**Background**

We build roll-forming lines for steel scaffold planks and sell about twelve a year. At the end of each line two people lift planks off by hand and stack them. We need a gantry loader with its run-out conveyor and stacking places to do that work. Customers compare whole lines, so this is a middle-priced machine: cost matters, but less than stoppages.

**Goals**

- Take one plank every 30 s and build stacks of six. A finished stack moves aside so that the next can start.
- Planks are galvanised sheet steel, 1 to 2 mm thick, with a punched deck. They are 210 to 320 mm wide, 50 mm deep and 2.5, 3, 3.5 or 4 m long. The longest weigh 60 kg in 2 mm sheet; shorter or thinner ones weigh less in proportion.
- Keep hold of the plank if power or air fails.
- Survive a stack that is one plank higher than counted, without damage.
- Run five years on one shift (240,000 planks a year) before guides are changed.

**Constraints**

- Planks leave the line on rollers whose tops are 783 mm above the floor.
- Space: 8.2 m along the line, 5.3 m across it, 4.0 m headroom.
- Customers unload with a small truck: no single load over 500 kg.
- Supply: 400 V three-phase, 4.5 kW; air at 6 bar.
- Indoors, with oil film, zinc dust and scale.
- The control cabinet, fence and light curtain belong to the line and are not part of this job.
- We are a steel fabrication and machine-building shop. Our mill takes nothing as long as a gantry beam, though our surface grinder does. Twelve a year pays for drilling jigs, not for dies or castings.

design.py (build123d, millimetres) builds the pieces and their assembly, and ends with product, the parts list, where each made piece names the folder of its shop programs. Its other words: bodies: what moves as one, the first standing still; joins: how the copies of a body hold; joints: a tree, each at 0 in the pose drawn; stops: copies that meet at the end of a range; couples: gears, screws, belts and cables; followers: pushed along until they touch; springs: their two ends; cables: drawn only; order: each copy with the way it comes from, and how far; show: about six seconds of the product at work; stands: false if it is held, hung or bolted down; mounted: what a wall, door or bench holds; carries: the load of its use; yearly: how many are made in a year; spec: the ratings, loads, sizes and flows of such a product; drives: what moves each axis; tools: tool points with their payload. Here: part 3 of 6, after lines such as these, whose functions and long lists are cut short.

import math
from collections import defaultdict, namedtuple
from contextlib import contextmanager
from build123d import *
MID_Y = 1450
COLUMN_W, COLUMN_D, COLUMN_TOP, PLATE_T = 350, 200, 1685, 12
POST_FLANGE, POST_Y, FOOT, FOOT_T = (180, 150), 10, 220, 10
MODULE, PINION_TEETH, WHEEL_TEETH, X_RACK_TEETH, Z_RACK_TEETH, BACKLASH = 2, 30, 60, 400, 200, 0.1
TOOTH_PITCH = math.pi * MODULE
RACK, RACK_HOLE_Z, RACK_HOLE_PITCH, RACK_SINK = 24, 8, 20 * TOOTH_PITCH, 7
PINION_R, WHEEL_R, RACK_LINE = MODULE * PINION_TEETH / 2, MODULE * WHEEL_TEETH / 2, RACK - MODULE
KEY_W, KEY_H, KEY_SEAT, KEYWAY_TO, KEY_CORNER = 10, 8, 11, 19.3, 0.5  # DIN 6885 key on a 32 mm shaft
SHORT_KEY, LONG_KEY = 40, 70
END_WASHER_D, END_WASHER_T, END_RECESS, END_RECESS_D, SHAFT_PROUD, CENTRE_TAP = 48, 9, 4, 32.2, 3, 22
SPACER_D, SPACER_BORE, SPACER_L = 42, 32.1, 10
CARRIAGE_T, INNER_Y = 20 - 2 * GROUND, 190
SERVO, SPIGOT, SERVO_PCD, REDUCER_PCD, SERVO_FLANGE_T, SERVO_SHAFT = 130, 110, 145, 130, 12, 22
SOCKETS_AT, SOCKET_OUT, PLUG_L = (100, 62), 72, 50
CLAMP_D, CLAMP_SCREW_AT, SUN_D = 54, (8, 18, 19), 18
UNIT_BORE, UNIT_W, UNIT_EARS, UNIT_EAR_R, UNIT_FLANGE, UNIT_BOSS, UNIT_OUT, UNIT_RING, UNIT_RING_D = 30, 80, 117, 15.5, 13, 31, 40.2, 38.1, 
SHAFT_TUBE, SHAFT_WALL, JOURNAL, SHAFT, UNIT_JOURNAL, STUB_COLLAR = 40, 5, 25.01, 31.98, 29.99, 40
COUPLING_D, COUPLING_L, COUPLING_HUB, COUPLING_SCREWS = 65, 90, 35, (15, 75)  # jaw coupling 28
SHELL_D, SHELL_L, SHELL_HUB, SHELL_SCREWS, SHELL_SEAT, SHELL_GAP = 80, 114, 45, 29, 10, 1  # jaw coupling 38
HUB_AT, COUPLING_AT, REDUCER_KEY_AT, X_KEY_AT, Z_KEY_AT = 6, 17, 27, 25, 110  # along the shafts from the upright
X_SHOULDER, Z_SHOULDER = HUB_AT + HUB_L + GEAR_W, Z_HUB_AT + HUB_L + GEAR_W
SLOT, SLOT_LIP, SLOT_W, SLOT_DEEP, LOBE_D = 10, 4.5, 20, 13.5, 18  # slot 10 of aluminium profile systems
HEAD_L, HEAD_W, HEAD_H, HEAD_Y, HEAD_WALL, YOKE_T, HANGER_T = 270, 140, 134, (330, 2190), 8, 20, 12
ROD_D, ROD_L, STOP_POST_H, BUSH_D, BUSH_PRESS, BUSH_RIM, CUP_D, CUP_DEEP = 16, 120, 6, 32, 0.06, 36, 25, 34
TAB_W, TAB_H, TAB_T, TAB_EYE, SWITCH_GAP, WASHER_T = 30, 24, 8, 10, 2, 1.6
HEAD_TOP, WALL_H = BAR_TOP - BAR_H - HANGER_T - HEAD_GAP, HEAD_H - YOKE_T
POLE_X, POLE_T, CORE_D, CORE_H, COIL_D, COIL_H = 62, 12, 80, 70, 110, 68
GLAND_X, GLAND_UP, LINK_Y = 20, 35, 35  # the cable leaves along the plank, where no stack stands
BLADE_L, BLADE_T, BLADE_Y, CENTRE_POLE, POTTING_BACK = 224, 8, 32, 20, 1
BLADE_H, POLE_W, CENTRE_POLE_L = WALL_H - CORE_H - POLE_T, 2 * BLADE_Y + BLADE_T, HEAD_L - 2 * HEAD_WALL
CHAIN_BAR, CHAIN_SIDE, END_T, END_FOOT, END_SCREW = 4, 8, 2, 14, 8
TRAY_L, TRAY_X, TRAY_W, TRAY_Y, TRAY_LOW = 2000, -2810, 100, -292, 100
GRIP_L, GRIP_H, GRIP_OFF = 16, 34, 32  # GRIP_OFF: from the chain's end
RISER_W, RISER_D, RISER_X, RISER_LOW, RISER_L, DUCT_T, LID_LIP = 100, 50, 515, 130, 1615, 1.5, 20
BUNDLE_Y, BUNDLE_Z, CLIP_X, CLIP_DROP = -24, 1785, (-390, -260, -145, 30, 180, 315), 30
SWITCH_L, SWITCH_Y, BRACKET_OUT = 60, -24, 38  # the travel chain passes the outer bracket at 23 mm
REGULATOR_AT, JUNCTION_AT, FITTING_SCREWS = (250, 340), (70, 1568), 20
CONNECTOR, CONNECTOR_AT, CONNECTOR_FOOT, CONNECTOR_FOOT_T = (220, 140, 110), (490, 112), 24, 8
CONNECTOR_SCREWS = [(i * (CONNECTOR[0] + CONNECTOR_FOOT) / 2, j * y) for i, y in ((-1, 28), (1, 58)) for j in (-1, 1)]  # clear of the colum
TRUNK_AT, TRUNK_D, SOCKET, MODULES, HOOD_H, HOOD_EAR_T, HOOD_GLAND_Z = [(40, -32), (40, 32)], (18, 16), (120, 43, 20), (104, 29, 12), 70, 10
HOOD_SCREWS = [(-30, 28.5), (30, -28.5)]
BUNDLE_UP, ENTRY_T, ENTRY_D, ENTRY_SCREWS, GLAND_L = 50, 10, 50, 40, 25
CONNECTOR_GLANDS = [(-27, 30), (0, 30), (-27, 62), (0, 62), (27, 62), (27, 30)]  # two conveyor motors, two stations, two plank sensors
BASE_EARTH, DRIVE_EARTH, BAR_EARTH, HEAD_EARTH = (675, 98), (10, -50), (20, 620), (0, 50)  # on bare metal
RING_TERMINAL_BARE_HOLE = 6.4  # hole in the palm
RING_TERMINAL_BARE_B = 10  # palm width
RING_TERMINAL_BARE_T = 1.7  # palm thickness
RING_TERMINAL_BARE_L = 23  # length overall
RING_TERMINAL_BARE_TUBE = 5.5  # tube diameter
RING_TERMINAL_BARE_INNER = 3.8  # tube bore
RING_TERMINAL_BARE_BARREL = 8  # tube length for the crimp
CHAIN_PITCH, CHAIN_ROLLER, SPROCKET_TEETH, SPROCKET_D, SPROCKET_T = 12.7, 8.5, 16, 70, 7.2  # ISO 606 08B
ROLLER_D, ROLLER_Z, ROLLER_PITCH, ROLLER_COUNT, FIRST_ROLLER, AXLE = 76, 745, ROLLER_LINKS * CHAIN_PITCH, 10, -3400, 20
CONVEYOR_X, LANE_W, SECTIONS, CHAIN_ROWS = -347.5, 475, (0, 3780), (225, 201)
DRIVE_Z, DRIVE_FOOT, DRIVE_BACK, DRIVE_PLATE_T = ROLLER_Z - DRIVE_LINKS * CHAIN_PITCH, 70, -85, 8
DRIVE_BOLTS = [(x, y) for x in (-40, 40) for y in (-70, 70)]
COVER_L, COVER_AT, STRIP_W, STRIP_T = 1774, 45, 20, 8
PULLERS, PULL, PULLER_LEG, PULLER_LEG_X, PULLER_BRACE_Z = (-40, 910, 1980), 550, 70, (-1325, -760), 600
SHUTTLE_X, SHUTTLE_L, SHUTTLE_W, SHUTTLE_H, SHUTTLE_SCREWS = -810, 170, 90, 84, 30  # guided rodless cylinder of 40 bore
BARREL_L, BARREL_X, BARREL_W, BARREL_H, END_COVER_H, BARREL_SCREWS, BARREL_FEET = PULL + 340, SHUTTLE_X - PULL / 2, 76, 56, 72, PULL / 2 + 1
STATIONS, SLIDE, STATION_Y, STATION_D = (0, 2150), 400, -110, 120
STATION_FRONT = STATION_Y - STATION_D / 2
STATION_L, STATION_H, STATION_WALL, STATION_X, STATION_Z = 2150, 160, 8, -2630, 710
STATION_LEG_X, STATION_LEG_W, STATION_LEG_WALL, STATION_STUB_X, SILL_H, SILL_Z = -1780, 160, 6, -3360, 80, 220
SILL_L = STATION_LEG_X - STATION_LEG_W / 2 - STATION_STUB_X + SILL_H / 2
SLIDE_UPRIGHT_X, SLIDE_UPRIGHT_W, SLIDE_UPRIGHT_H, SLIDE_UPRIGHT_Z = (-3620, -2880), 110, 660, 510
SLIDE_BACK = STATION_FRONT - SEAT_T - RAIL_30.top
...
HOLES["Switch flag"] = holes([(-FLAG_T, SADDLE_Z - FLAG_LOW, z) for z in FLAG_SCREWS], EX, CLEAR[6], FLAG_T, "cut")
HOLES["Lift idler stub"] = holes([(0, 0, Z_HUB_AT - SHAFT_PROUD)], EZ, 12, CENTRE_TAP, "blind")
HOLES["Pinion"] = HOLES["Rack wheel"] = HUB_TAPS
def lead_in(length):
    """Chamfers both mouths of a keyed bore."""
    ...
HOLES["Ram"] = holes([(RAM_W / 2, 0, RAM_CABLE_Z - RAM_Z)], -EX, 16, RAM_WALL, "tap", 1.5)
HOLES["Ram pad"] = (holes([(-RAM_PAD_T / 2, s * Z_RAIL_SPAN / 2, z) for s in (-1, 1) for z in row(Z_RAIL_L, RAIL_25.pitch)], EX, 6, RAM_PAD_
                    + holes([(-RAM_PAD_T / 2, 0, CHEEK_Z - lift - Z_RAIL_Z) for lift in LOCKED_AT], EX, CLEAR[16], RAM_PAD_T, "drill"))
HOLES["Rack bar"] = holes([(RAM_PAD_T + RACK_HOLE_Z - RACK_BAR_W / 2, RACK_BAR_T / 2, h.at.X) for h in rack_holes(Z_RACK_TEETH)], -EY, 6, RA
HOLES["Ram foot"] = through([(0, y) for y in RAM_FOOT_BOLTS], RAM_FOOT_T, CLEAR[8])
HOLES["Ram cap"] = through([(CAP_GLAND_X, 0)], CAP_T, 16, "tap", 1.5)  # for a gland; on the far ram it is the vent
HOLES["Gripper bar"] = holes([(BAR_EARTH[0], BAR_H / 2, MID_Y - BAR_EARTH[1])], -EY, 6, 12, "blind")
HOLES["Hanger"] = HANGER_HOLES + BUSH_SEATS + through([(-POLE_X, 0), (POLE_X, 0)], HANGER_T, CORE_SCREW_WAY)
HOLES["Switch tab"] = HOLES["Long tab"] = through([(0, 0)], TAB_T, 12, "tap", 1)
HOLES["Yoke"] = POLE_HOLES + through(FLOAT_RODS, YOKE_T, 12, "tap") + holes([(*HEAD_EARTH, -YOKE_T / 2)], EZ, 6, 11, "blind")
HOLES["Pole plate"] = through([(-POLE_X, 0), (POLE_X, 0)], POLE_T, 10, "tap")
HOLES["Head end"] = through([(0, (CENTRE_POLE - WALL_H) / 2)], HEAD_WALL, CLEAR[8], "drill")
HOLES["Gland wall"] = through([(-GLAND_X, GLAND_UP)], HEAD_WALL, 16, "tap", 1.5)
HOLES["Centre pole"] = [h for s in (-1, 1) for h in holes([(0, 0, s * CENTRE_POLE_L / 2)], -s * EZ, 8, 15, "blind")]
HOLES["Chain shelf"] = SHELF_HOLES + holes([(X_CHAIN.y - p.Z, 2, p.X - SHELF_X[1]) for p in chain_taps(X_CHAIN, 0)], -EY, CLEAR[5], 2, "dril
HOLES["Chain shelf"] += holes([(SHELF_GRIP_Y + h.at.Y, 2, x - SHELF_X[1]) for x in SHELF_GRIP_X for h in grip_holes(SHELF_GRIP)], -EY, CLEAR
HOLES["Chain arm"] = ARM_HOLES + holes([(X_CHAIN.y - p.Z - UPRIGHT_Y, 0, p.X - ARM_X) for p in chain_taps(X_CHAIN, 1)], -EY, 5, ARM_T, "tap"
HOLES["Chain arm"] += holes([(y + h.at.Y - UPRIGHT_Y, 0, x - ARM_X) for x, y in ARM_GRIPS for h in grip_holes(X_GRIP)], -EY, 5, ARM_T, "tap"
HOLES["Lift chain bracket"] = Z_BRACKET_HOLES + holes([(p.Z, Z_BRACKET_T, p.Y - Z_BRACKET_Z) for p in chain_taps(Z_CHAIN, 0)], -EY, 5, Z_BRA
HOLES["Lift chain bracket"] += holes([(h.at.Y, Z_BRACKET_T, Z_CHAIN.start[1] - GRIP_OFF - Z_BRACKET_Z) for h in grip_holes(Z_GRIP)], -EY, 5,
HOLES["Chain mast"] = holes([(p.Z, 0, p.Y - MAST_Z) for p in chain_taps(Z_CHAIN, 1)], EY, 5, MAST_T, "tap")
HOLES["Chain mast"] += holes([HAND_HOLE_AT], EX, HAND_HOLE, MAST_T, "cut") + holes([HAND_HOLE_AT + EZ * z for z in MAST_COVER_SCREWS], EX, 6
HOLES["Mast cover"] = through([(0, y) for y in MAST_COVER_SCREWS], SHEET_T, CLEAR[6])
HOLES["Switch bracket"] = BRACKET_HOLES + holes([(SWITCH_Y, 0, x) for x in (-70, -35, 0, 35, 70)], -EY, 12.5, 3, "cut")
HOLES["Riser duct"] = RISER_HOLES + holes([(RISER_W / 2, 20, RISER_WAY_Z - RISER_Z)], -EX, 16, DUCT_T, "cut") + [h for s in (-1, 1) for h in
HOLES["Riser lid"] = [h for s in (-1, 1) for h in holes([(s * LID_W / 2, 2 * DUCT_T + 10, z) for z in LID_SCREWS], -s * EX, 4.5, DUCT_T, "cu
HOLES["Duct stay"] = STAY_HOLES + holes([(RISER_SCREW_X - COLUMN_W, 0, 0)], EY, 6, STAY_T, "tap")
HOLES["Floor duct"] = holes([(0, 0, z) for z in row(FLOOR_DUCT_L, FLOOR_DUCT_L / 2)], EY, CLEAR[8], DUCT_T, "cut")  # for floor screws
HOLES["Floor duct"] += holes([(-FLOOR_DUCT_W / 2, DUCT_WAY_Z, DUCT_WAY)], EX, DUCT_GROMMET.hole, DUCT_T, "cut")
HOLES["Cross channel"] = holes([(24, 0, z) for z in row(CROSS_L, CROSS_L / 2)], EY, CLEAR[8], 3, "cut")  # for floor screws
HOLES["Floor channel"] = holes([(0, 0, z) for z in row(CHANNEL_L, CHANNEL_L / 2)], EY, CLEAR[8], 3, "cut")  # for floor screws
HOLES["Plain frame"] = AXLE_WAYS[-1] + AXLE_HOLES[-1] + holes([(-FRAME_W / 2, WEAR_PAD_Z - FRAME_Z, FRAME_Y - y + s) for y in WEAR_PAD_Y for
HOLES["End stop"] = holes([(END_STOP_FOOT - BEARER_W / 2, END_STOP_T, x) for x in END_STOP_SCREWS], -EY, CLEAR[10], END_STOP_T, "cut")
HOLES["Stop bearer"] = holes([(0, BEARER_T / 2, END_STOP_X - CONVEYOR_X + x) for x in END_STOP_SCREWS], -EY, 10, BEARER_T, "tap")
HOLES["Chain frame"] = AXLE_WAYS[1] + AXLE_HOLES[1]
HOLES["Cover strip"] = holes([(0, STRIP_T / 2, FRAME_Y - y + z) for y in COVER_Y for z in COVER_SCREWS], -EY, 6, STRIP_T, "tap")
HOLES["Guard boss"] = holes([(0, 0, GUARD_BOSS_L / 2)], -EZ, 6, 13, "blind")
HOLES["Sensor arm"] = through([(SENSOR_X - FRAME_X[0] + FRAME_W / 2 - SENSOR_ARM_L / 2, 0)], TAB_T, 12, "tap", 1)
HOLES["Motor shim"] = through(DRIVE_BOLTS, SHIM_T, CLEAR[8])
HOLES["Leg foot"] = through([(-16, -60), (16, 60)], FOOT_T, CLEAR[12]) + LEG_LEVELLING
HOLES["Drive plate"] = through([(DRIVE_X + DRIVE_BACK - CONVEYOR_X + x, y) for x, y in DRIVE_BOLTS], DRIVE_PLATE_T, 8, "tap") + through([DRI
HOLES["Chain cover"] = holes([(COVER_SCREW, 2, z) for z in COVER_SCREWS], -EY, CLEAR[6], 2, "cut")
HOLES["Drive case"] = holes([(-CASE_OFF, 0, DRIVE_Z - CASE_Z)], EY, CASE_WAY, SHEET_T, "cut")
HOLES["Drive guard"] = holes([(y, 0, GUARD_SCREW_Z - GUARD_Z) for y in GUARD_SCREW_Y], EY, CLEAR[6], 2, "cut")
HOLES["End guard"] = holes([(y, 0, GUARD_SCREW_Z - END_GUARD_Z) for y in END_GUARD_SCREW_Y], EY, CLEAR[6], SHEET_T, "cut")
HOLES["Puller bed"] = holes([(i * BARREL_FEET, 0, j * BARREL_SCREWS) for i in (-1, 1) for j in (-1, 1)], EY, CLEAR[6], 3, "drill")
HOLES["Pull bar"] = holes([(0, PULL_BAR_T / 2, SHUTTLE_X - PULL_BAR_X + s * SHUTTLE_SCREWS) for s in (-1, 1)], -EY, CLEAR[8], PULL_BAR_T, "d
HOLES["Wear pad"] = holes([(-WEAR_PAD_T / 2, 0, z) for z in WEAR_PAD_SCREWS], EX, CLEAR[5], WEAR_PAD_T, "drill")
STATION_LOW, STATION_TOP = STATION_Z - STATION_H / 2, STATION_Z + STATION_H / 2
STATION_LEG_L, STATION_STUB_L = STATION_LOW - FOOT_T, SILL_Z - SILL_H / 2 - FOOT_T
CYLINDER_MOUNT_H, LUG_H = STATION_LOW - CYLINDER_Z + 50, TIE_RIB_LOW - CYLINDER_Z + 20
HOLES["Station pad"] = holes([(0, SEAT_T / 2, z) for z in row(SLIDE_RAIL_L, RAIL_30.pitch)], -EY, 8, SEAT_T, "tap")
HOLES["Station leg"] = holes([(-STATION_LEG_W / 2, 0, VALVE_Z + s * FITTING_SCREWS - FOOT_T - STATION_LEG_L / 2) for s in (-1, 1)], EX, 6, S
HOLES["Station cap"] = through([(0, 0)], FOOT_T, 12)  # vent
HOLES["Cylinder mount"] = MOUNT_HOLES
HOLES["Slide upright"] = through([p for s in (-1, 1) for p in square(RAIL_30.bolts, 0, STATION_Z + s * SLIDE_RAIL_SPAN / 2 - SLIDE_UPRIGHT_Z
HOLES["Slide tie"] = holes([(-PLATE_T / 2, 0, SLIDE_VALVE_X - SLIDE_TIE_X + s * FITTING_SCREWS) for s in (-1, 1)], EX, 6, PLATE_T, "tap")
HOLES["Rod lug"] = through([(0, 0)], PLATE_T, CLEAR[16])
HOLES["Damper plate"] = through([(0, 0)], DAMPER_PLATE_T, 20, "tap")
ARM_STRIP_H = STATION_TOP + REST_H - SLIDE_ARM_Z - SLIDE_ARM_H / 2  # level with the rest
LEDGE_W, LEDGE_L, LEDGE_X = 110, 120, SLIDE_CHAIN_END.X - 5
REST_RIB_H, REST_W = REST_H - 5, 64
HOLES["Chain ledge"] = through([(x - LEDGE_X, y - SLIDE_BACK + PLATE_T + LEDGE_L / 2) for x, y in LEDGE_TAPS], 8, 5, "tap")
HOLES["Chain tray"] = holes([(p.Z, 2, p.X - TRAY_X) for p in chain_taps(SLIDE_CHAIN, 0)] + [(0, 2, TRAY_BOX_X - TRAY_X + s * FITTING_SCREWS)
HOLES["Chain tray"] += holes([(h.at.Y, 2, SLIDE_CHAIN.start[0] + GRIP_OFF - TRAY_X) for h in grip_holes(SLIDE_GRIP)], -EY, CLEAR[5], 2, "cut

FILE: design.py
def make_station_rib():
    with BuildPart() as part:
        with BuildSketch():
            Polygon((0, 0), (STATION_RIB_L, 0), (STATION_RIB_L, STATION_RIB_LAND), (STATION_RIB_LAND, STATION_RIB_H), (0, STATION_RIB_H), align=None)
        extrude(amount=PLATE_T / 2, both=True)
        chamfer(face_edges(part), EDGE_BREAK)
    return part.part


def make_station_sill():
    with BuildPart() as part:
        extrude(box_section(STATION_D, SILL_H, 4), amount=SILL_L / 2, both=True)
        chamfer(face_edges(part), EDGE_BREAK)
    return part.part


def make_station_stub():
    with BuildPart() as part:
        extrude(box_section(SILL_H, STATION_D, 4), amount=STATION_STUB_L / 2, both=True)
    return part.part


def make_station_cap():
    with BuildPart() as part:
        with BuildSketch():
            RectangleRounded(STATION_D, STATION_H, 2 * STATION_WALL)
        extrude(amount=FOOT_T / 2, both=True)
        bore(HOLES["Station cap"])
    return part.part


def make_cylinder_mount():
    with BuildPart() as part:
        with BuildSketch():
            with Locations((0, STATION_LOW - CYLINDER_Z)):
                Rectangle(STATION_D - 30, CYLINDER_MOUNT_H, align=(Align.CENTER, Align.MAX))
            Circle(45.5 / 2, mode=Mode.SUBTRACT)
            Rectangle(CYLINDER_ROD + 2, CYLINDER_MOUNT_H, align=(Align.CENTER, Align.MAX), mode=Mode.SUBTRACT)
        extrude(amount=PLATE_T / 2, both=True)
        bore(HOLES["Cylinder mount"])
    return part.part


def make_slide_upright():
    with BuildPart() as part:
        with BuildSketch():
            RectangleRounded(SLIDE_UPRIGHT_W, SLIDE_UPRIGHT_H, 6)
        extrude(amount=PLATE_T / 2, both=True)
        chamfer(face_edges(part), EDGE_BREAK)
        bore(HOLES["Slide upright"])
    return part.part


def make_slide_arm():
    with BuildPart() as part:
        extrude(box_section(SLIDE_ARM_W, SLIDE_ARM_H, 3), amount=SLIDE_ARM_L / 2, both=True)
        chamfer(face_edges(part), EDGE_BREAK)
    return part.part


def make_slide_tie():
    with BuildPart() as part:
        with BuildSketch():
            Rectangle(PLATE_T, SLIDE_TIE_H)
        extrude(amount=SLIDE_TIE_L / 2, both=True)
        bore(HOLES["Slide tie"])
    return part.part


def make_rod_lug():
    with BuildPart() as part:
        with BuildSketch():
            with Locations((SLIDE_BACK - STATION_Y, -20)):
                Rectangle(LUG_L, LUG_H, align=(Align.MIN, Align.MIN))
        extrude(amount=PLATE_T / 2, both=True)
        bore(HOLES["Rod lug"])
    return part.part


def make_tie_rib():  # braces the lug along the tie; its origin is where these meet
    start, end = (SLIDE_TIE_X + s * (SLIDE_TIE_L / 2 - 10) - LUG_X for s in (-1, 1))
    with BuildPart() as part:
        with BuildSketch():
            Polygon((start, 0), (end, 0), (end, TIE_RIB_END), TIE_RIB_NECK, (1.5 * PLATE_T, LUG_L), (-1.5 * PLATE_T, LUG_L), (start, TIE_RIB_END), align=None)
        extrude(amount=TIE_RIB_T / 2, both=True)
        chamfer(face_edges(part), EDGE_BREAK)
    return part.part


def make_damper_plate():
    with BuildPart() as part:
        with BuildSketch():
            RectangleRounded(SLIDE_ARM_W, DAMPER_D, 6)
        extrude(amount=DAMPER_PLATE_T / 2, both=True)
        bore(HOLES["Damper plate"])
    return part.part


def make_push_finger():  # its origin is under the face that pushes, level with the arm's underside
    rest = SLIDE_ARM_H + ARM_STRIP_H
    top, back = rest + FINGER_UP, FINGER_NOSE + FINGER_W
    with BuildPart() as part:
        with BuildSketch():
            Polygon((0, rest), (0, top), (-back, top), (-back - 2 * FINGER_W, SLIDE_ARM_H), (-FINGER_L, SLIDE_ARM_H), (-FINGER_L, 0), (-FINGER_NOSE, 0), (-FINGER_NOSE, rest), align=None)
        extrude(amount=PLATE_T / 2, both=True)
        chamfer(face_edges(part), EDGE_BREAK)
    return part.part


def make_arm_strip():
    with BuildPart() as part:
        with BuildSketch():
            Rectangle(STRIP_W, ARM_STRIP_H)
        extrude(amount=ARM_STRIP_L / 2, both=True)
        chamfer(face_edges(part), EDGE_BREAK)
    return part.part


def make_chain_ledge():
    with BuildPart() as part:
        with BuildSketch():
            Rectangle(LEDGE_W, LEDGE_L)
        extrude(amount=8 / 2, both=True)
        bore(HOLES["Chain ledge"])
    return part.part


def make_stack_rest():
    with BuildPart() as part:
        extrude(folded_section("Stack rest"), amount=REST_L / 2, both=True)
        with BuildSketch(Plane.XZ):  # lightening slots and a sight hole
            with Locations((0, -290), (0, 360)):
                SlotOverall(170, 24, rotation=90)
            Circle(22)
        extrude(amount=-4, mode=Mode.SUBTRACT)
        chamfer(cut_edges(part, "Stack rest"), EDGE_BREAK)
    return part.part


def make_rest_rib():
    with BuildPart() as part:
        with BuildSketch():
            Rectangle(REST_RIB_W, REST_RIB_H)
        extrude(amount=PLATE_T / 2, both=True)
    return part.part


def make_rest_stop():  # stalls the push before a stack can leave the rests
    with BuildPart() as part:
        with BuildSketch():
            Rectangle(REST_W, REST_H + FINGER_UP)
        extrude(amount=PLATE_T / 2, both=True)
    return part.part


def make_chain_tray():
    with BuildPart() as part:
        extrude(folded_section("Chain tray"), amount=TRAY_L / 2, both=True)
        chamfer(cut_edges(part, "Chain tray"), EDGE_BREAK)
        bore(HOLES["Chain tray"])
    return part.part


def make_tray_bracket():
    with BuildPart() as part:
        with BuildSketch():
            Rectangle(STATION_FRONT - TRAY_Y + TRAY_W / 2, TRAY_LOW - 2 * FOOT_T)
        extrude(amount=8 / 2, both=True)
    return part.part


# ---------------------------------------------------------------- Bought: fasteners and bearings
CAP_HEADS = {5: (8.5, 4), 6: (10, 5), 8: (13, 6), 10: (16, 8), 12: (18, 10), 16: (24, 14)}  # ISO 4762: head, key
BUTTON_HEADS = {5: (9.5, 2.75, 3), 6: (10.5, 3.3, 4), 8: (14, 4.4, 5)}  # ISO 7380: head, height, key


def hexagon(across, z=0):
    with BuildSketch(Plane.XY.offset(z)) as section:
        RegularPolygon(across / 2, 6, major_radius=False)
    return section.sketch


def make_cap_screw(d, length):
    head, key = CAP_HEADS[d]
    with BuildPart() as part:
        Cylinder(head / 2, d, align=LOW)
        Cylinder(d / 2, length, align=HIGH)
        extrude(hexagon(key, d), amount=-0.55 * d, mode=Mode.SUBTRACT)
    return part.part


def make_button_screw(d, length):
    head, height, key = BUTTON_HEADS[d]
    with BuildPart() as part:
        Cone(head / 2, 0.3 * head, height, align=LOW)
        Cylinder(d / 2, length, align=HIGH)
        extrude(hexagon(key, height), amount=-0.6 * height, mode=Mode.SUBTRACT)
    return part.part


def make_set_screw(length):
    with BuildPart() as part:
        Cylinder(6 / 2, length, align=HIGH)
        extrude(hexagon(3), amount=-3, mode=Mode.SUBTRACT)
    return part.part


def make_sheet_screw():
    with BuildPart() as part:
        Cone(4, 3, 3, align=LOW)
        Cylinder(4.2 / 2, 9.5, align=HIGH)
        with Locations((0, 0, 3)):
            Box(4, 1, 3, mode=Mode.SUBTRACT)
            Box(1, 4, 3, mode=Mode.SUBTRACT)
    return part.part


def make_hex_screw(d, length, across, head):
    with BuildPart() as part:
        extrude(hexagon(across), amount=head)
        Cylinder(d / 2, length, align=HIGH)
    return part.part


def make_lock_nut(d, across, height, overall):  # ISO 7040
    with BuildPart() as part:
        extrude(hexagon(across), amount=height)
        Cylinder(0.47 * across, overall, align=LOW)
        Hole(d / 2)
    return part.part


def make_nut(d, across, height):
    with BuildPart() as part:
        extrude(hexagon(across), amount=height)
        Hole(d / 2)
    return part.part


def make_ring(outside, inside, length):
    with BuildPart() as part:
        extrude(ring_section(outside, inside), amount=length)
    return part.part


def make_pin(d, length):
    with BuildPart() as part:
        Cylinder(d / 2, length, align=LOW)
        chamfer(part.edges().filter_by(GeomType.CIRCLE), d / 10)
    return part.part


def make_key(length):
    with BuildPart() as part:
        extrude(key_seat(0, length), amount=KEY_H, dir=EX)
        chamfer(part.faces().sort_by(Axis.X)[-1].edges(), KEY_CORNER)
    return part.part


ROD_HEAD = 24


def make_shoulder_screw():  # ISO 7379
    with BuildPart() as part:
        Cylinder(ROD_HEAD / 2, 11, align=LOW)
        Cylinder(ROD_D / 2 - 0.025, ROD_L, align=HIGH)
        Cylinder(12 / 2, ROD_L + 18, align=HIGH)
        extrude(hexagon(8, 11), amount=-6, mode=Mode.SUBTRACT)
    return part.part


def make_slot_nut():
    with BuildPart() as part:
        Box(15, 22, 7.5, align=HIGH)
        Box(SLOT - 0.3, 22, 1.8, align=LOW)
        Hole(8 / 2)
    return part.part


def make_buffer(size):
    with BuildPart() as part:
        Cylinder(size.d / 2, size.h, align=LOW)
        fillet(part.edges().sort_by(Axis.Z)[-1], 5)
        Cylinder(size.stud / 2, size.stud_l, align=HIGH)
    return part.part


UNIT_HOLES = holes([(0, s * UNIT_EARS / 2, UNIT_FLANGE) for s in (-1, 1)], -EZ, 16, UNIT_FLANGE, "drill")
UNIT_TAPS = holes([(UNIT_RING_D / 2, 0, UNIT_OUT - 4.7)], -EX, 6, (UNIT_RING_D - UNIT_BORE) / 2 + 0.4, "tap")


def make_flange_bearing():
    with BuildPart() as part:
        with BuildSketch():
            lean = math.asin((UNIT_W / 2 - UNIT_EAR_R) / (UNIT_EARS / 2))
            flank = [(r * math.cos(lean), y + r * math.sin(lean)) for r, y in ((UNIT_W / 2, 0), (UNIT_EAR_R, UNIT_EARS / 2))]
            half = [(x, -y) for x, y in flank[::-1]] + flank
            Polygon(*half, *[(-x, -y) for x, y in half], align=None)
            Circle(UNIT_W / 2)
            with GridLocations(1, UNIT_EARS, 1, 2):
                Circle(UNIT_EAR_R)
        extrude(amount=UNIT_FLANGE)
        Cylinder(UNIT_W / 2 - 2, UNIT_BOSS, align=LOW)
        chamfer(part.edges().sort_by(Axis.Z)[-1], 3)
        Hole(UNIT_RING_D / 2 + 0.05)
        bore(UNIT_HOLES)
    return part.part


def make_flange_bearing_ring():  # one of its two set screws is drawn
    with BuildPart() as part:
        with Locations((0, 0, UNIT_OUT)):
            Cylinder(UNIT_RING_D / 2, UNIT_RING, align=HIGH)
        Hole(UNIT_BORE / 2)
        bore(UNIT_TAPS)
    return part.part


COUPLING_TAPS = holes([(COUPLING_D / 2, 0, z) for z in COUPLING_SCREWS], -EX, 6, COUPLING_D / 2 - KEYWAY_TO, "tap")
SHELL_TAPS = holes([(-SHELL_GAP / 2, s * SHELL_SCREWS, z) for s in (-1, 1) for z in (SHELL_HUB / 2, SHELL_L - SHELL_HUB / 2)], -EX, 8, 18, "tap")
SHELL_HOLES = holes([(SHELL_SEAT, s * SHELL_SCREWS, 0) for s in (-1, 1)], -EX, CLEAR[8], SHELL_SEAT, "drill")


def spider_marks(d, length, hub):
    """The gaps in which the spider's eight arms lie between the jaws."""
    with Locations((0, 0, length / 2)), PolarLocations(d / 2, 8):
        Box(3, d / 6, length - 2 * hub, mode=Mode.SUBTRACT)


def make_jaw_coupling():  # both hubs and the spider in one
    with BuildPart() as part:
        Cylinder(COUPLING_D / 2, COUPLING_L, align=LOW)
        chamfer(part.edges().filter_by(GeomType.CIRCLE), LEAD_IN)
        spider_marks(COUPLING_D, COUPLING_L, COUPLING_HUB)
        extrude(keyed_bore(), amount=COUPLING_L, mode=Mode.SUBTRACT)
        lead_in(COUPLING_L)
        bore(COUPLING_TAPS)
    return part.part

def make_shaft_coupling():  # both hubs and the spider in one
    with BuildPart() as part:
        Cylinder(SHELL_D / 2, SHELL_L, align=LOW)
        chamfer(part.edges().filter_by(GeomType.CIRCLE), LEAD_IN)
        spider_marks(SHELL_D, SHELL_L, SHELL_HUB)
        for z, d in ((0, UNIT_JOURNAL), (SHELL_L - SHELL_HUB, SHAFT_TUBE)):
            with Locations((0, 0, z)):
                Cylinder(d / 2, SHELL_HUB, align=LOW, mode=Mode.SUBTRACT)
            with Locations((-SHELL_GAP / 2, 0, z)):
                Box(SHELL_D, SHELL_D, SHELL_HUB, align=(Align.MIN, Align.CENTER, Align.MIN), mode=Mode.SUBTRACT)
        bore(SHELL_TAPS)
    return part.part


def make_half_shell(d):
    with BuildPart() as part:
        with BuildSketch():
            Circle(SHELL_D / 2)
            Circle(d / 2, mode=Mode.SUBTRACT)
            with Locations((SHELL_GAP / 2, 0)):
                Rectangle(SHELL_D, SHELL_D, align=(Align.MAX, Align.CENTER), mode=Mode.SUBTRACT)
        extrude(amount=(SHELL_HUB - SHELL_GAP) / 2, both=True)
        bore(SHELL_HOLES + [h._replace(way=EX, d=14, depth=SHELL_D / 2) for h in SHELL_HOLES])
    return part.part


# ---------------------------------------------------------------- Bought: guides, racks and drives
def rail_section(size, play=0):
    w, n, h = size.w / 2 + play, size.waist / 2 + play, size.h
    half = [(w, -play), (w, 0.45 * h), (n, 0.58 * h), (n, 0.68 * h), (w, 0.8 * h), (w, h + play)]
    with BuildSketch(Plane.YZ) as section:
        Polygon(*half, *[(-y, z) for y, z in half[::-1]], align=None)
    return section.sketch


def rail_holes(size, length):
    return holes([(x, 0, size.h - size.sink) for x in row(length, size.pitch)], -EZ, size.hole, size.h - size.sink, "drill")


def block_taps(size):
    return holes([(x, y, size.top) for x, y in block_bolts(size)], -EZ, size.thread, size.deep, "tap")


def make_rail(size, length):
    with BuildPart() as part:
        extrude(rail_section(size), amount=length / 2, both=True)
        with Locations(*[(x, 0, size.h) for x in row(length, size.pitch)]):
            CounterBoreHole(size.hole / 2, size.head / 2, size.sink, size.h)
    return part.part


def make_block(size):
    with BuildPart() as part:
        with Locations((0, 0, size.gap)):
            Box(size.steel_l, size.block_w, size.top - size.gap, align=LOW)
            Box(size.block_l, size.block_w - 2, size.top - size.gap - 2, align=LOW)  # end caps with wipers
        extrude(rail_section(size, 0.05), amount=size.block_l, both=True, mode=Mode.SUBTRACT)
        bore(block_taps(size))
    return part.part


def make_rack(teeth):
    slope, root, length = math.tan(math.radians(20)), RACK_LINE - 1.25 * MODULE, teeth * TOOTH_PITCH
    tooth = [(side * (TOOTH_PITCH / 4 - (z - RACK_LINE) * slope), z) for side, z in ((1, root), (1, RACK), (-1, RACK), (-1, root))]
    with BuildPart() as part:
        with BuildSketch(Plane.XZ):
            Polygon((-length / 2, root), (-length / 2, 0), (length / 2, 0), (length / 2, root), *[(x + dx, z) for x in row(length, TOOTH_PITCH)[::-1] for dx, z in tooth], align=None)
        extrude(amount=RACK / 2, both=True)
        with Locations(*[Plane(h.at + EY * RACK_SINK, z_dir=EY) for h in rack_holes(teeth)]):
            CounterBoreHole(7 / 2, 11 / 2, RACK_SINK, RACK)
    return part.part


def reducer_taps(length):
    return holes([(x, y, 0) for x, y in on_circle(REDUCER_PCD)], -EZ, 8, 14, "tap") + holes([(x, y, -length) for x, y in on_circle(SERVO_PCD)], EZ, 8, 16, "tap")


def make_reducer_housing(length):
    with BuildPart() as part:
        with BuildSketch():
            RectangleRounded(SERVO - 10, SERVO - 10, 12)
        extrude(amount=-18)
        Cylinder(SPIGOT / 2 + 1, length, align=HIGH)  # ring gear
        with BuildSketch(Plane.XY.offset(-length)):
            RectangleRounded(SERVO, SERVO, 10)
        extrude(amount=45)
        Cylinder(SPIGOT / 2 - 0.02, 12, align=LOW)
        with Locations((0, 0, -length)):
            Cylinder(SPIGOT / 2 + 0.02, 6, align=LOW, mode=Mode.SUBTRACT)
            Cylinder(CLAMP_D / 2 + 2, 36, align=LOW, mode=Mode.SUBTRACT)
            with Locations(Plane(CLAMP_SCREW_AT, z_dir=EX)):  # the key's way to the clamping screw
                Cylinder(6, SERVO, align=LOW, mode=Mode.SUBTRACT)
        with Locations((0, 0, -10)):
            Cylinder(43, length - 70.5, align=HIGH, mode=Mode.SUBTRACT)
        Hole(20.03)
        bore(reducer_taps(length))
    return part.part


OUTPUT_L = CARRIAGE_T + X_SHOULDER + SHAFT_PROUD
OUTPUT_TAPS = holes([(0, 0, OUTPUT_L)], -EZ, 12, 28, "tap")  # DIN 332 D


def make_reducer_output(length):
    with BuildPart() as part:
        with Locations((0, 0, -10.1)):
            Cylinder(42, length - 71, align=HIGH)  # planet carrier
            Cylinder(20, 10.1 + CARRIAGE_T + HUB_AT - SPACER_L, align=LOW)
        Cylinder(SHAFT / 2, OUTPUT_L, align=LOW)
        chamfer(part.edges().sort_by(Axis.Z)[-1], LEAD_IN)
        with Locations((0, 0, 60 - length)):
            Cylinder(SUN_D / 2 + 0.1, 25, align=LOW, mode=Mode.SUBTRACT)
        extrude(key_seat(CARRIAGE_T + REDUCER_KEY_AT, SHORT_KEY), amount=KEY_H, dir=EX, mode=Mode.SUBTRACT)
        bore(OUTPUT_TAPS)
    return part.part


CLAMP_HOLES = holes([CLAMP_SCREW_AT], -EX, CLEAR[6], CLAMP_SCREW_AT[0], "drill")
CLAMP_TAPS = holes([(-1, *CLAMP_SCREW_AT[1:])], -EX, 6, 16, "tap")


def make_reducer_input():  # the sun gear on its slit clamping hub, from the motor's face
    with BuildPart() as part:
        with Locations((0, 0, 8)):
            Cylinder(CLAMP_D / 2, 22, align=LOW)
            Cylinder(20, 52, align=LOW)
            Cylinder(SUN_D / 2, 76, align=LOW)
            Box(2, CLAMP_D, 36, align=(Align.CENTER, Align.MIN, Align.MIN), mode=Mode.SUBTRACT)
        Cylinder(SERVO_SHAFT / 2, 52, align=LOW, mode=Mode.SUBTRACT)
        bore(CLAMP_HOLES + CLAMP_TAPS + holes([CLAMP_SCREW_AT], EX, 10.5, CLAMP_D, "drill"))
    return part.part


SERVO_HOLES = holes([(x, y, -SERVO_FLANGE_T) for x, y in on_circle(SERVO_PCD)], EZ, CLEAR[8], SERVO_FLANGE_T, "drill")


def make_servo_case(length):
    with BuildPart() as part:
        with BuildSketch():
            RectangleRounded(SERVO, SERVO, 10)
        extrude(amount=-SERVO_FLANGE_T)
        with BuildSketch() as stator:
            Rectangle(SERVO - 2, SERVO - 2)
            chamfer(stator.vertices(), 36)
        extrude(amount=40 - length)
        Cylinder(48, length, align=HIGH)  # encoder cap
        fillet(part.edges().sort_by(Axis.Z)[0], 8)
        Cylinder(SPIGOT / 2, 5, align=LOW)
        with Locations(*[Plane((0, 0, z - length), z_dir=-EX) for z in SOCKETS_AT]):  # M23 sockets
            Cylinder(14, SOCKET_OUT, align=LOW)
            Cylinder(23 / 2, SOCKET_OUT + 10, align=LOW)
        with Locations((0, 0, -25)):
            Cylinder(32, length - 80, align=HIGH, mode=Mode.SUBTRACT)
        with Locations((0, 0, 5)):
            Cylinder(SERVO_SHAFT / 2 + 0.03, length - 15, align=HIGH, mode=Mode.SUBTRACT)
        bore(SERVO_HOLES)
    return part.part


def make_servo_rotor(length):
    with BuildPart() as part:
        with Locations((0, 0, 50)):
            Cylinder(SERVO_SHAFT / 2, length + 29, align=HIGH)
        with Locations((0, 0, -25.1)):
            Cylinder(31, length - 80.2, align=HIGH)
    return part.part


def make_servo_plug():
    with BuildPart() as part:
        Cylinder(14, 20, align=LOW)
        Cylinder(11, PLUG_L - 10, align=LOW)
        extrude(hexagon(20, PLUG_L - 10), amount=10)
        Cylinder(23 / 2, 10.5, align=LOW, mode=Mode.SUBTRACT)
    return part.part


# ---------------------------------------------------------------- Bought: cable chains, electrics and air
def make_cable_chain(chain):
    count, h = round(chain_length(chain) / chain.pitch), chain.height
    joints = [chain_at(chain, chain_length(chain) * k / count)[0] for k in range(count + 1)]
    links = [Plane((a + b) / 2, x_dir=b - a, z_dir=EZ).location for a, b in zip(joints, joints[1:])]
    with BuildPart() as part:
        with BuildSketch(Plane.XY.offset(chain.width / 2), Plane.XY.offset(CHAIN_SIDE - chain.width / 2)):
            with Locations(*links):
                Rectangle(chain.pitch, h - 5)
            with Locations(*joints):
                Circle(h / 2)
                Circle(h / 7, mode=Mode.SUBTRACT)  # hollow pivots
        extrude(amount=-CHAIN_SIDE)
        with BuildSketch():  # cross bars
            with Locations(*[link * Pos(0, s * (h - CHAIN_BAR - 1) / 2) for link in links for s in (-1, 1)]):
                Rectangle(0.4 * chain.pitch, CHAIN_BAR)
        extrude(amount=chain.width / 2 - 1, both=True)
    return part.part


def make_chain_bracket(chain):
    with BuildPart() as part:
        Box(chain.pitch, END_FOOT, END_T, align=(Align.CENTER, Align.MIN, Align.MIN))
        Box(chain.pitch, END_T, chain.height - 4, align=(Align.CENTER, Align.MIN, Align.MIN))
        fillet(part.edges().filter_by(Axis.Y).group_by(Axis.Z)[-1], 10)
        bore(END_HOLES)
    return part.part


def make_chain_clamp(grip):  # both halves and their rubber inserts in one
    with BuildPart() as part:
        with BuildSketch():
            RectangleRounded(GRIP_L, 2 * grip.span + 14, 3)
        extrude(amount=GRIP_H)
        bore(grip_holes(grip) + [h for y, z, d in grip.lanes for h in holes([(-GRIP_L / 2, y, z)], EX, d, GRIP_L, "drill")])
    return part.part


def make_barrel_switch():  # sensing face at z = 0
    with BuildPart() as part:
        Cylinder(12 / 2, SWITCH_L - 8, align=LOW)
        Cylinder(5, SWITCH_L, align=LOW)
    return part.part


CLIP_HOLES = holes([(-2, -CLIP_DROP, 0)], EX, CLEAR[6], 2, "drill")


def make_cable_clip():
    with BuildPart() as part:
        with BuildSketch():
            Rectangle(2, CLIP_DROP + 8, align=(Align.MAX, Align.MAX))
            Rectangle(6, 10, align=(Align.MAX, Align.MAX))
            with Locations((BUNDLE_Y, 0)):
                Circle(20)
                Circle(18, mode=Mode.SUBTRACT)
        extrude(amount=6, both=True)
        bore(CLIP_HOLES)
    return part.part


def box_holes(screw, floor):
    return holes([(s * FITTING_SCREWS, 0, floor) for s in (-1, 1)], -EZ, CLEAR[screw], floor, "drill")


def make_box(length, width, height, screw, floor):
    """A closed electrical or air unit, screwed down through two wells."""
    with BuildPart() as part:
        with BuildSketch():
            RectangleRounded(length, width, 6)
        extrude(amount=height)
        chamfer(part.edges().group_by(Axis.Z)[-1], 2)
        with Locations(*[(s * FITTING_SCREWS, 0, height) for s in (-1, 1)]):
            CounterBoreHole(CLEAR[screw] / 2, screw + 2, height - floor, height)
    return part.part


CONNECTOR_HOLES = holes([(x, y, CONNECTOR_FOOT_T) for x, y in CONNECTOR_SCREWS], -EZ, CLEAR[8], CONNECTOR_FOOT_T, "drill")
CONNECTOR_GLAND_TAPS = holes([(CONNECTOR[0] / 2, y, z) for y, z in CONNECTOR_GLANDS], -EX, 16, 10, "tap", 1.5)
CONNECTOR_TAPS = (CONNECTOR_GLAND_TAPS + holes([(RISER_X - CONNECTOR_AT[0] + s * ENTRY_SCREWS, -CONNECTOR[1] / 2, BUNDLE_UP) for s in (-1, 1)], EY, 5, 9, "tap")
                  + holes([(x + dx, y + dy, CONNECTOR[2] + SOCKET[2]) for x, y in TRUNK_AT for dx, dy in HOOD_SCREWS], -EZ, 6, 14, "tap"))
HOOD_HOLES = holes([(x, y, HOOD_EAR_T) for x, y in HOOD_SCREWS], -EZ, CLEAR[6], HOOD_EAR_T, "drill")
ENTRY_HOLES = holes([(0, s * ENTRY_SCREWS, ENTRY_T) for s in (-1, 1)], -EZ, CLEAR[5], ENTRY_T, "drill")


def socket_section():
    with BuildSketch() as section:
        RectangleRounded(*SOCKET[:2], 5)
        with Locations(*[(x, y / 2) for x, y in HOOD_SCREWS]):  # ears for the locking screws
            RectangleRounded(16, HOOD_SCREWS[0][1] + 14, 6)
    return section.sketch


def module_section(play):
    with BuildSketch() as section:
        Rectangle(MODULES[0] + 2 * play, MODULES[1] + 2 * play)
        chamfer(section.vertices().group_by(Axis.X)[0].sort_by(Axis.Y)[0], 6)  # keyed
    return section.sketch


def make_base_connector():
    with BuildPart() as part:
        with BuildSketch():
            RectangleRounded(*CONNECTOR[:2], 6)
        extrude(amount=CONNECTOR[2])
        chamfer(part.edges().group_by(Axis.Z)[-1], 2)
        with BuildSketch():
            RectangleRounded(CONNECTOR[0] + 2 * CONNECTOR_FOOT, CONNECTOR[1], 6)
        extrude(amount=CONNECTOR_FOOT_T)
        for x, y in TRUNK_AT:
            extrude(Pos(x, y, CONNECTOR[2]) * socket_section(), amount=SOCKET[2], dir=EZ)
            extrude(Pos(x, y, CONNECTOR[2] + SOCKET[2]) * module_section(0.2), amount=MODULES[2] + 1, dir=-EZ, mode=Mode.SUBTRACT)
        bore(CONNECTOR_HOLES + CONNECTOR_TAPS)
    return part.part


def make_trunk_plug():
    with BuildPart() as part:
        with BuildSketch():
            RectangleRounded(*SOCKET[:2], 5)
        extrude(amount=HOOD_H)
        chamfer(part.edges().group_by(Axis.Z)[-1], 3)
        extrude(socket_section(), amount=HOOD_EAR_T, dir=EZ)
        extrude(module_section(0), amount=MODULES[2], dir=-EZ)
        with Locations(Plane((SOCKET[0] / 2, 0, HOOD_GLAND_Z), z_dir=EX)):  # gland M32
            Cylinder(16, GLAND_L, align=LOW)
        bore(HOOD_HOLES)
    return part.part


def make_cable_entry():  # its rubber inserts, one for each cable, are drawn as one opening
    with BuildPart() as part:
        with BuildSketch():
            RectangleRounded(ENTRY_D + 20, 2 * ENTRY_SCREWS + 16, 6)
            Circle(ENTRY_D / 2, mode=Mode.SUBTRACT)
        extrude(amount=ENTRY_T)
        bore(ENTRY_HOLES)
    return part.part


REGULATOR_HOLES = holes([(s * FITTING_SCREWS, 35, 3) for s in (-1, 1)], -EZ, CLEAR[6], 3, "drill")


def make_air_regulator():
    with BuildPart() as part:
        with Locations((0, 14, 0)):
            Box(56, 60, 3, align=LOW)
        Box(50, 40, 50, align=LOW)
        Cylinder(20, 70, align=LOW)  # gauge
        with Locations(Plane((0, 0, 28), z_dir=EY)):
            Cylinder(13, 55, align=LOW)  # knob
            Cylinder(17, 75, align=HIGH)  # filter bowl
        with Locations(Plane((0, 0, 28), z_dir=EX)):
            Cylinder(8, 84)  # push-in fittings
        bore(REGULATOR_HOLES)
    return part.part


def make_cable_gland():  # in one piece, with its seal open
    with BuildPart() as part:
        extrude(hexagon(19), amount=19)
        Cylinder(9, GLAND_L, align=LOW)
        Cylinder(16 / 2, 8, align=HIGH)
        Hole(10 / 2)
    return part.part


def make_grommet(size):
    with BuildPart() as part:
        with Locations((0, 0, size.flange / 2), (0, 0, -size.panel - size.flange / 2)):
            Cylinder(size.rim / 2, size.flange)
        fillet(part.edges().filter_by(GeomType.CIRCLE), 0.4 * size.flange)
        Cylinder(size.hole / 2, size.panel, align=HIGH)  # the groove that the panel sits in
        Hole(size.bore / 2)
        fillet(part.edges().filter_by(GeomType.CIRCLE).filter_by(lambda e: abs(e.radius - size.bore / 2) < 0.01), 0.2 * size.flange)
    return part.part


def make_ring_terminal_bare_lug():
    end = RING_TERMINAL_BARE_L - RING_TERMINAL_BARE_B / 2
    with BuildPart() as lug:
        with BuildSketch():
            Circle(RING_TERMINAL_BARE_B / 2)
            with Locations((RING_TERMINAL_BARE_B / 4, 0)):
                Rectangle(RING_TERMINAL_BARE_B / 2 + 0.2, RING_TERMINAL_BARE_B)
            Circle(RING_TERMINAL_BARE_HOLE / 2, mode=Mode.SUBTRACT)
        extrude(amount=RING_TERMINAL_BARE_T)
        with BuildSketch(Plane.YZ.offset(RING_TERMINAL_BARE_B / 2)):  # the flat palm opens into the tube
            with Locations((0, RING_TERMINAL_BARE_T / 2)):
                RectangleRounded(RING_TERMINAL_BARE_B, RING_TERMINAL_BARE_T, 0.2 * RING_TERMINAL_BARE_T)
        with BuildSketch(Plane.YZ.offset(end - RING_TERMINAL_BARE_BARREL)):
            with Locations((0, RING_TERMINAL_BARE_TUBE / 2)):
                RectangleRounded(RING_TERMINAL_BARE_TUBE, RING_TERMINAL_BARE_TUBE, RING_TERMINAL_BARE_TUBE / 2 - 0.02)  # as good as round
        loft()
        with BuildSketch(Plane.YZ.offset(end - RING_TERMINAL_BARE_BARREL)):
            with Locations((0, RING_TERMINAL_BARE_TUBE / 2)):
                Circle(RING_TERMINAL_BARE_TUBE / 2)
        extrude(amount=RING_TERMINAL_BARE_BARREL)
        with BuildSketch(Plane.YZ.offset(end)):
            with Locations((0, RING_TERMINAL_BARE_TUBE / 2)):
                Circle(RING_TERMINAL_BARE_INNER / 2)
        extrude(amount=-RING_TERMINAL_BARE_BARREL, mode=Mode.SUBTRACT)
        with Locations((end - RING_TERMINAL_BARE_BARREL + 1.3, 0, RING_TERMINAL_BARE_TUBE)):
            Cylinder(0.8, RING_TERMINAL_BARE_TUBE, mode=Mode.SUBTRACT)  # to see that the wire is home
    return lug.part


def make_potting():  # poured from the pole side, with the head on its back and screws in the rods' holes; it fills the head from the yoke to the poles
    with BuildPart() as part:
        with Locations((0, 0, CORE_H)):
            Box(CENTRE_POLE_L, HEAD_W - 2 * HEAD_WALL, WALL_H - POTTING_BACK, align=HIGH)
        with GridLocations(2 * POLE_X, 1, 2, 1):
            Cylinder(CORE_D / 2, CORE_H, align=LOW, mode=Mode.SUBTRACT)
            Cylinder(COIL_D / 2, COIL_H, align=LOW, mode=Mode.SUBTRACT)
        with Locations((HEAD_EARTH[0] + (RING_TERMINAL_BARE_L - RING_TERMINAL_BARE_B) / 2, HEAD_EARTH[1], CORE_H)):  # the earth lug
            Box(RING_TERMINAL_BARE_L + 1, RING_TERMINAL_BARE_B + 1, RING_TERMINAL_BARE_TUBE + 0.5, align=HIGH, mode=Mode.SUBTRACT)
        lead_z, wall_y = CORE_H - WALL_H / 2 + GLAND_UP, HEAD_W / 2 - HEAD_WALL
        bore(holes([(GLAND_X, wall_y, lead_z)], -EY, 8.2, 32, "cut") + holes([(-POLE_X / 2, -LINK_Y, lead_z)], EX, 4.2, POLE_X, "cut"))  # the cable, and the coils' link
        with Locations((GLAND_X - 4, wall_y - 14, lead_z - 2)):  # the earth wire
            Box(32, 12, CORE_H, align=Align.MIN, mode=Mode.SUBTRACT)
        Box(BLADE_L, POLE_W, POLE_T, align=HIGH, mode=Mode.SUBTRACT)
        with Locations((0, -BLADE_Y, -POLE_T), (0, BLADE_Y, -POLE_T)):
            Box(BLADE_L, BLADE_T, BLADE_H, align=HIGH, mode=Mode.SUBTRACT)
        with Locations((0, 0, CORE_H - WALL_H)):
            Box(CENTRE_POLE_L, CENTRE_POLE, CENTRE_POLE, align=LOW, mode=Mode.SUBTRACT)
    return part.part


# ---------------------------------------------------------------- Bought: conveyor drive and air cylinders
SPROCKET_R = CHAIN_PITCH / 2 / math.sin(math.pi / SPROCKET_TEETH)
AXLE_TAPS = [h for s in (-1, 1) for h in holes([(0, 0, s * LANE_W / 2)], -s * EZ, 10, 24, "tap")]


def sprocket_section(z):
    with BuildSketch(Plane.XY.offset(z)) as section:
        Circle(SPROCKET_D / 2)
        with PolarLocations(SPROCKET_R, SPROCKET_TEETH):
            Circle(CHAIN_ROLLER / 2 + 0.1, mode=Mode.SUBTRACT)
            Polygon((-2, -3.8), (4, -7), (4, 7), (-2, 3.8), align=None, mode=Mode.SUBTRACT)
    return section.sketch


def make_roller():
    shell = LANE_W / 2 + CHAIN_ROWS[1] - 18
    with BuildPart() as part:
        with Locations((0, 0, 3 - LANE_W / 2)):
            Cylinder(ROLLER_D / 2, shell, align=LOW)
            Cylinder(24, LANE_W - 6, align=LOW)
            with Locations((0, 0, 25)):
                Cylinder(ROLLER_D / 2 - 3, shell - 50, align=LOW, mode=Mode.SUBTRACT)
        for z in CHAIN_ROWS:
            extrude(sprocket_section(z), amount=SPROCKET_T / 2, both=True)
        Hole(AXLE / 2 + 0.03)
    return part.part


def make_roller_axle():
    with BuildPart() as part:
        Cylinder(AXLE / 2, LANE_W)
        with Locations(Plane.XY.offset(LANE_W / 2), Plane((0, 0, -LANE_W / 2), z_dir=-EZ)):
            Cylinder(AXLE / 2 + 3, 2.8, align=HIGH)
        bore(AXLE_TAPS)
    return part.part


def make_roller_chain(links):  # the plates are drawn as two bands
    span = links * CHAIN_PITCH
    wrap = [Vector(0, SPROCKET_R).rotate(Axis.Z, 360 * k / SPROCKET_TEETH) for k in range(SPROCKET_TEETH // 2 + 1)]
    pins = wrap + [EX * span - p for p in wrap] + [(k * CHAIN_PITCH, s * SPROCKET_R) for k in range(1, links) for s in (-1, 1)]
    with BuildPart() as part:
        with BuildSketch(Plane.XY.offset(3.9), Plane.XY.offset(-7.2)):
            with Locations((span / 2, 0)):
                SlotCenterToCenter(span, 2 * SPROCKET_R + 11.8)
                SlotCenterToCenter(span, 2 * SPROCKET_R - 11.8, mode=Mode.SUBTRACT)
        extrude(amount=3.3)
        with Locations(*pins):
            Cylinder(CHAIN_ROLLER / 2, 7.8)
    return part.part


SPROCKET_TAPS = holes([(24, 0, -14)], -EX, 6, 11.2, "tap")


def make_drive_sprocket():
    with BuildPart() as part:
        extrude(sprocket_section(0), amount=SPROCKET_T / 2, both=True)
        Cylinder(24, 24, align=HIGH)
        Hole(AXLE / 2)
        Box(12.8, 6, 60, align=(Align.MIN, Align.CENTER, Align.CENTER), mode=Mode.SUBTRACT)
        bore(SPROCKET_TAPS)
    return part.part


GEAR_MOTOR_HOLES = holes([(x, y, 12 - DRIVE_FOOT) for x, y in DRIVE_BOLTS], -EZ, CLEAR[8], 12, "drill")
TERMINAL_BOX, TERMINAL_AT = (80, 80, 40), (0, -170, 120)
TERMINAL_TAPS = holes([Vector(TERMINAL_AT) + EX * TERMINAL_BOX[0] / 2], -EX, 16, 10, "tap", 1.5)


def make_gear_motor():  # the output runs along x
    with BuildPart() as part:
        with Locations((0, 0, -DRIVE_FOOT)):
            Box(110, 110, 160, align=LOW)
            fillet(part.edges().filter_by(Axis.X).group_by(Axis.Z)[-1], 20)
            Box(110, 170, 12, align=LOW)
        with Locations(Plane((0, 0, 45), z_dir=-EY)):
            Cylinder(35, 100, align=LOW)
            with Locations((0, 0, 90)):
                Cylinder(62, 210, align=LOW)
        with Locations(TERMINAL_AT):
            Box(*TERMINAL_BOX)
        with Locations(Plane.YZ):
            Cylinder(AXLE / 2 + 0.03, 110, mode=Mode.SUBTRACT)
            Cylinder(40, 30, mode=Mode.SUBTRACT)
        bore(GEAR_MOTOR_HOLES + TERMINAL_TAPS + [h._replace(d=12, depth=TERMINAL_BOX[0] / 2) for h in TERMINAL_TAPS])  # the way to the terminals
    return part.part


def make_gear_motor_shaft():
    with BuildPart() as part:
        Cylinder(39, 29.8)  # worm wheel
        with Locations((0, 0, -50)):
            Cylinder(AXLE / 2, 54 - DRIVE_BACK, align=LOW)
        with Locations((0, 0, -DRIVE_BACK)):
            Box(12.5, 6, 22, align=(Align.MIN, Align.CENTER, Align.MAX))  # key
    return part.part


BARREL_HOLES = holes([(i * BARREL_SCREWS, j * BARREL_FEET, 9) for i in (-1, 1) for j in (-1, 1)], -EZ, CLEAR[6], 9, "drill")
SHUTTLE_TAPS = holes([(s * SHUTTLE_SCREWS, 0, SHUTTLE_H) for s in (-1, 1)], -EZ, 8, 12, "tap")


def dovetail(play):
    with BuildSketch(Plane.YZ) as section:
        Polygon((-24 - play, BARREL_H), (24 + play, BARREL_H), (30 + play, BARREL_H + 10 + play), (-30 - play, BARREL_H + 10 + play), align=None)
    return section.sketch


def make_puller_barrel():
    cover = (BARREL_L - PULL - SHUTTLE_L) / 2
    with BuildPart() as part:
        Box(BARREL_L, BARREL_W - 4, BARREL_H, align=LOW)
        extrude(dovetail(0), amount=BARREL_L / 2, both=True)
        with GridLocations(BARREL_L - cover, 1, 2, 1):  # end covers
            Box(cover, BARREL_W, END_COVER_H, align=LOW)
        with GridLocations(2 * BARREL_SCREWS, 1, 2, 1):
            Box(24, 2 * BARREL_FEET + 16, 9, align=LOW)
        bore(BARREL_HOLES)
    return part.part


def make_puller_shuttle():
    with BuildPart() as part:
        with Locations((0, 0, SHUTTLE_H)):
            Box(SHUTTLE_L, SHUTTLE_W, SHUTTLE_H - BARREL_H - 1, align=HIGH)
        extrude(dovetail(0.05), amount=SHUTTLE_L / 2, both=True, mode=Mode.SUBTRACT)
        bore(SHUTTLE_TAPS)
    return part.part


CYLINDER_TAPS = holes([(x, y, 0) for x, y in square(CYLINDER_BOLTS)], -EZ, 8, 16, "tap")


def make_slide_cylinder():  # the rod leaves along +z
    with BuildPart() as part:
        with BuildSketch():
            RectangleRounded(CYLINDER_SQ - 4, CYLINDER_SQ - 4, 12)
        extrude(amount=-CYLINDER_L)
        with BuildSketch(Plane.XY, Plane.XY.offset(35 - CYLINDER_L)):
            RectangleRounded(CYLINDER_SQ, CYLINDER_SQ, 6)
        extrude(amount=-35)
        Cylinder(45 / 2, 20, align=LOW)
        with Locations((0, 0, -45)):
            Cylinder(63 / 2, SLIDE + 30, align=HIGH, mode=Mode.SUBTRACT)
        Cylinder(CYLINDER_ROD / 2 + 0.03, 100, mode=Mode.SUBTRACT)
        bore(CYLINDER_TAPS)
    return part.part


def make_slide_rod():
    with BuildPart() as part:
        with Locations((0, 0, -45)):
            Cylinder(63 / 2 - 0.05, 30, align=HIGH)
            Cylinder(CYLINDER_ROD / 2, ROD_OUT + 45, align=LOW)
            Cylinder(16 / 2, ROD_OUT + 45 + ROD_THREAD, align=LOW)
    return part.part


JOINT_TAPS = holes([(0, 0, 0)], EZ, 16, ROD_THREAD - JOINT_AT + 4, "tap", 1.5)


def make_floating_joint():  # socket, ball and stud in one
    with BuildPart() as part:
        extrude(hexagon(24), amount=JOINT_L)
        with Locations((0, 0, JOINT_L)):
            Cylinder(JOINT_D / 2, 0.6 * JOINT_L, align=HIGH)
            Cylinder(16 / 2, JOINT_STUD, align=LOW)
        bore(JOINT_TAPS)
    return part.part


PISTON_D, PISTON_L, PISTON_TOP = 36, 25, DAMPER_L - 15


def make_damper():
    with BuildPart() as part:
        Cylinder(DAMPER_D / 2, DAMPER_L, align=LOW)
        Cylinder(20 / 2, DAMPER_STUD, align=HIGH)
        with Locations((0, 0, PISTON_TOP)):
            Cylinder(PISTON_D / 2, PISTON_L + DAMPER_STROKE, align=HIGH, mode=Mode.SUBTRACT)
            Cylinder(CYLINDER_ROD / 2 + 0.03, DAMPER_L, align=LOW, mode=Mode.SUBTRACT)
    return part.part


def make_damper_plunger():
    with BuildPart() as part:
        with Locations((0, 0, PISTON_TOP)):
            Cylinder(PISTON_D / 2 - 0.05, PISTON_L, align=HIGH)
        with Locations((0, 0, DAMPER_L + PLUNGER_OUT)):
            Cylinder(CYLINDER_ROD / 2, DAMPER_L + PLUNGER_OUT - PISTON_TOP, align=HIGH)
            Cylinder(25, PLUNGER_OUT - DAMPER_STROKE - 2, align=HIGH)  # cap
    return part.part


# ---------------------------------------------------------------- Fitting: where each copy goes, and in what order
PLACES, BODIES, JOINS, STEPS, MOUNTED = defaultdict(list), defaultdict(list, frame=[]), [], [[]], []


def flat(at, x=EX, z=EZ):
    return Plane(at, x_dir=x, z_dir=z).location


def front(at):
    return flat(at, EX, -EY)


def side(at):
    return flat(at, EY, EX)


def left(at):
    return flat(at, -EY, -EX)


def axial(at):
    return flat(at, EX, EY)


def across(at):
    return flat(at, EZ, EX)


class Fitter:
    """Fits pieces as they are drawn for the near unit: moved dy along the line, or mirrored for the gantry's far half."""

    def __init__(self, dy=0, far=False):
        self.dy, self.far = dy, far

    def way(self, v):
        v = Vector(v)
        return Vector(v.X, -v.Y, v.Z) if self.far else v

    def point(self, p):
        return self.way(p) + EY * (2 * MID_Y if self.far else self.dy)

    def place(self, place, even):
        """even: the piece's own axis along which it is symmetric."""
        plane, turned = Plane(place), {even: -1} if self.far else {}
        return flat(self.point(plane.origin), self.way(plane.x_dir) * turned.get("x", 1), self.way(plane.z_dir) * turned.get("z", 1))

    def step(self, names, way):
        if isinstance(way, str):
            STEPS[-1].append({"put": names, "in_place": way})
        elif isinstance(way, list):
            STEPS[-1].append({"put": names, "path": [list(self.way(move)) for move in way]})
        else:
            STEPS[-1].append({"put": names, "from": list(self.way(way).normalized()), "travel": round(way.length)})

    def copies(self, piece, places, body="frame", even="z", **joins):
        names = []
        for place in places if isinstance(places, list) else [places]:
            PLACES[piece].append(self.place(place, even))
            names.append(f"{piece}-{len(PLACES[piece])}")
        BODIES[body] += names
        JOINS.extend([name, other, how] for how, others in joins.items() for other in others for name in names)
        return names

    def put(self, piece, places, way, body="frame", even="z", **joins):
        names = self.copies(piece, places, body, even, **joins)
        self.step(names, way)
        return names

    def screw(self, piece, places, some, body="frame", back=False, sink=0, way_in=25, aside=None):
        """A screw in each of these holes of each place; back: from the holes' other end; aside: the move that brings it over its hole."""
        seats = [place * Plane(h.at + h.way * (h.depth if back else sink), z_dir=h.way if back else -h.way).location
                 for place in (places if isinstance(places, list) else [places]) for h in some]
        way = Plane(seats[0]).z_dir * (float(piece.rpartition("x")[2]) + way_in)
        return self.put(piece, seats, way if aside is None else [way, aside], body, "y")

    def nut(self, piece, places, some, sheet, body="frame"):
        """A nut behind each of these holes, on the far side of a sheet."""
        seats = [place * Plane(h.at + h.way * (h.depth + sheet), z_dir=h.way).location for place in (places if isinstance(places, list) else [places]) for h in some]
        return self.put(piece, seats, Plane(seats[0]).z_dir * 20, body, "y")

    def gland(self, place, taps, body="frame"):
        seats = [place * Plane(h.at, z_dir=-h.way).location for h in taps]
        self.put("Cable gland", seats, Plane(seats[0]).z_dir * 30, body, "y")

    def earth(self, place, body="frame"):
        self.put("Earth lug", place, Plane(place).z_dir * 30, body)
        self.screw("Button screw M6x10", place, holes([(0, 0, RING_TERMINAL_BARE_T)], -EZ, 6, RING_TERMINAL_BARE_T, "drill"), body)

    def level(self, feet, taps=LEVELLING_HOLES):
        self.screw("Levelling screw M12x25", feet, taps, sink=FOOT_T - 25)

    def washered(self, piece, place, some, body):
        """M8 screws on washers, which keep their tips off the floor of a slot."""
        seats = [place * Plane(h.at, z_dir=-h.way).location for h in some]
        self.put("Washer M8", seats, Plane(seats[0]).z_dir * 30, body, "y")
        self.screw(piece, seats, holes([(0, 0, WASHER_T)], -EZ, 8, WASHER_T, "drill"), body)

    @contextmanager
    def group(self, name, way):
        STEPS.append([])
        yield
        name, steps = f"{name} {len(GROUPS) + 1}", STEPS.pop()
        GROUPS.append(name)
        STEPS[-1].append({"group": name, "steps": steps})
        self.step([f"@{name}"], way)


GROUPS, JOINTS, COUPLES, STOPS, DRIVES, SPRINGS, FOLLOWERS, LIFT_BUFFERS = [], [], [], [], [], [], [], []
NEAR, FAR = Fitter(), Fitter(far=True)


def joint(name, kind, on, at, axis, **more):
    JOINTS.append({"name": name, "type": kind, "on": on, "moves": name, "at": list(Vector(at)), "axis": list(axis), **more})
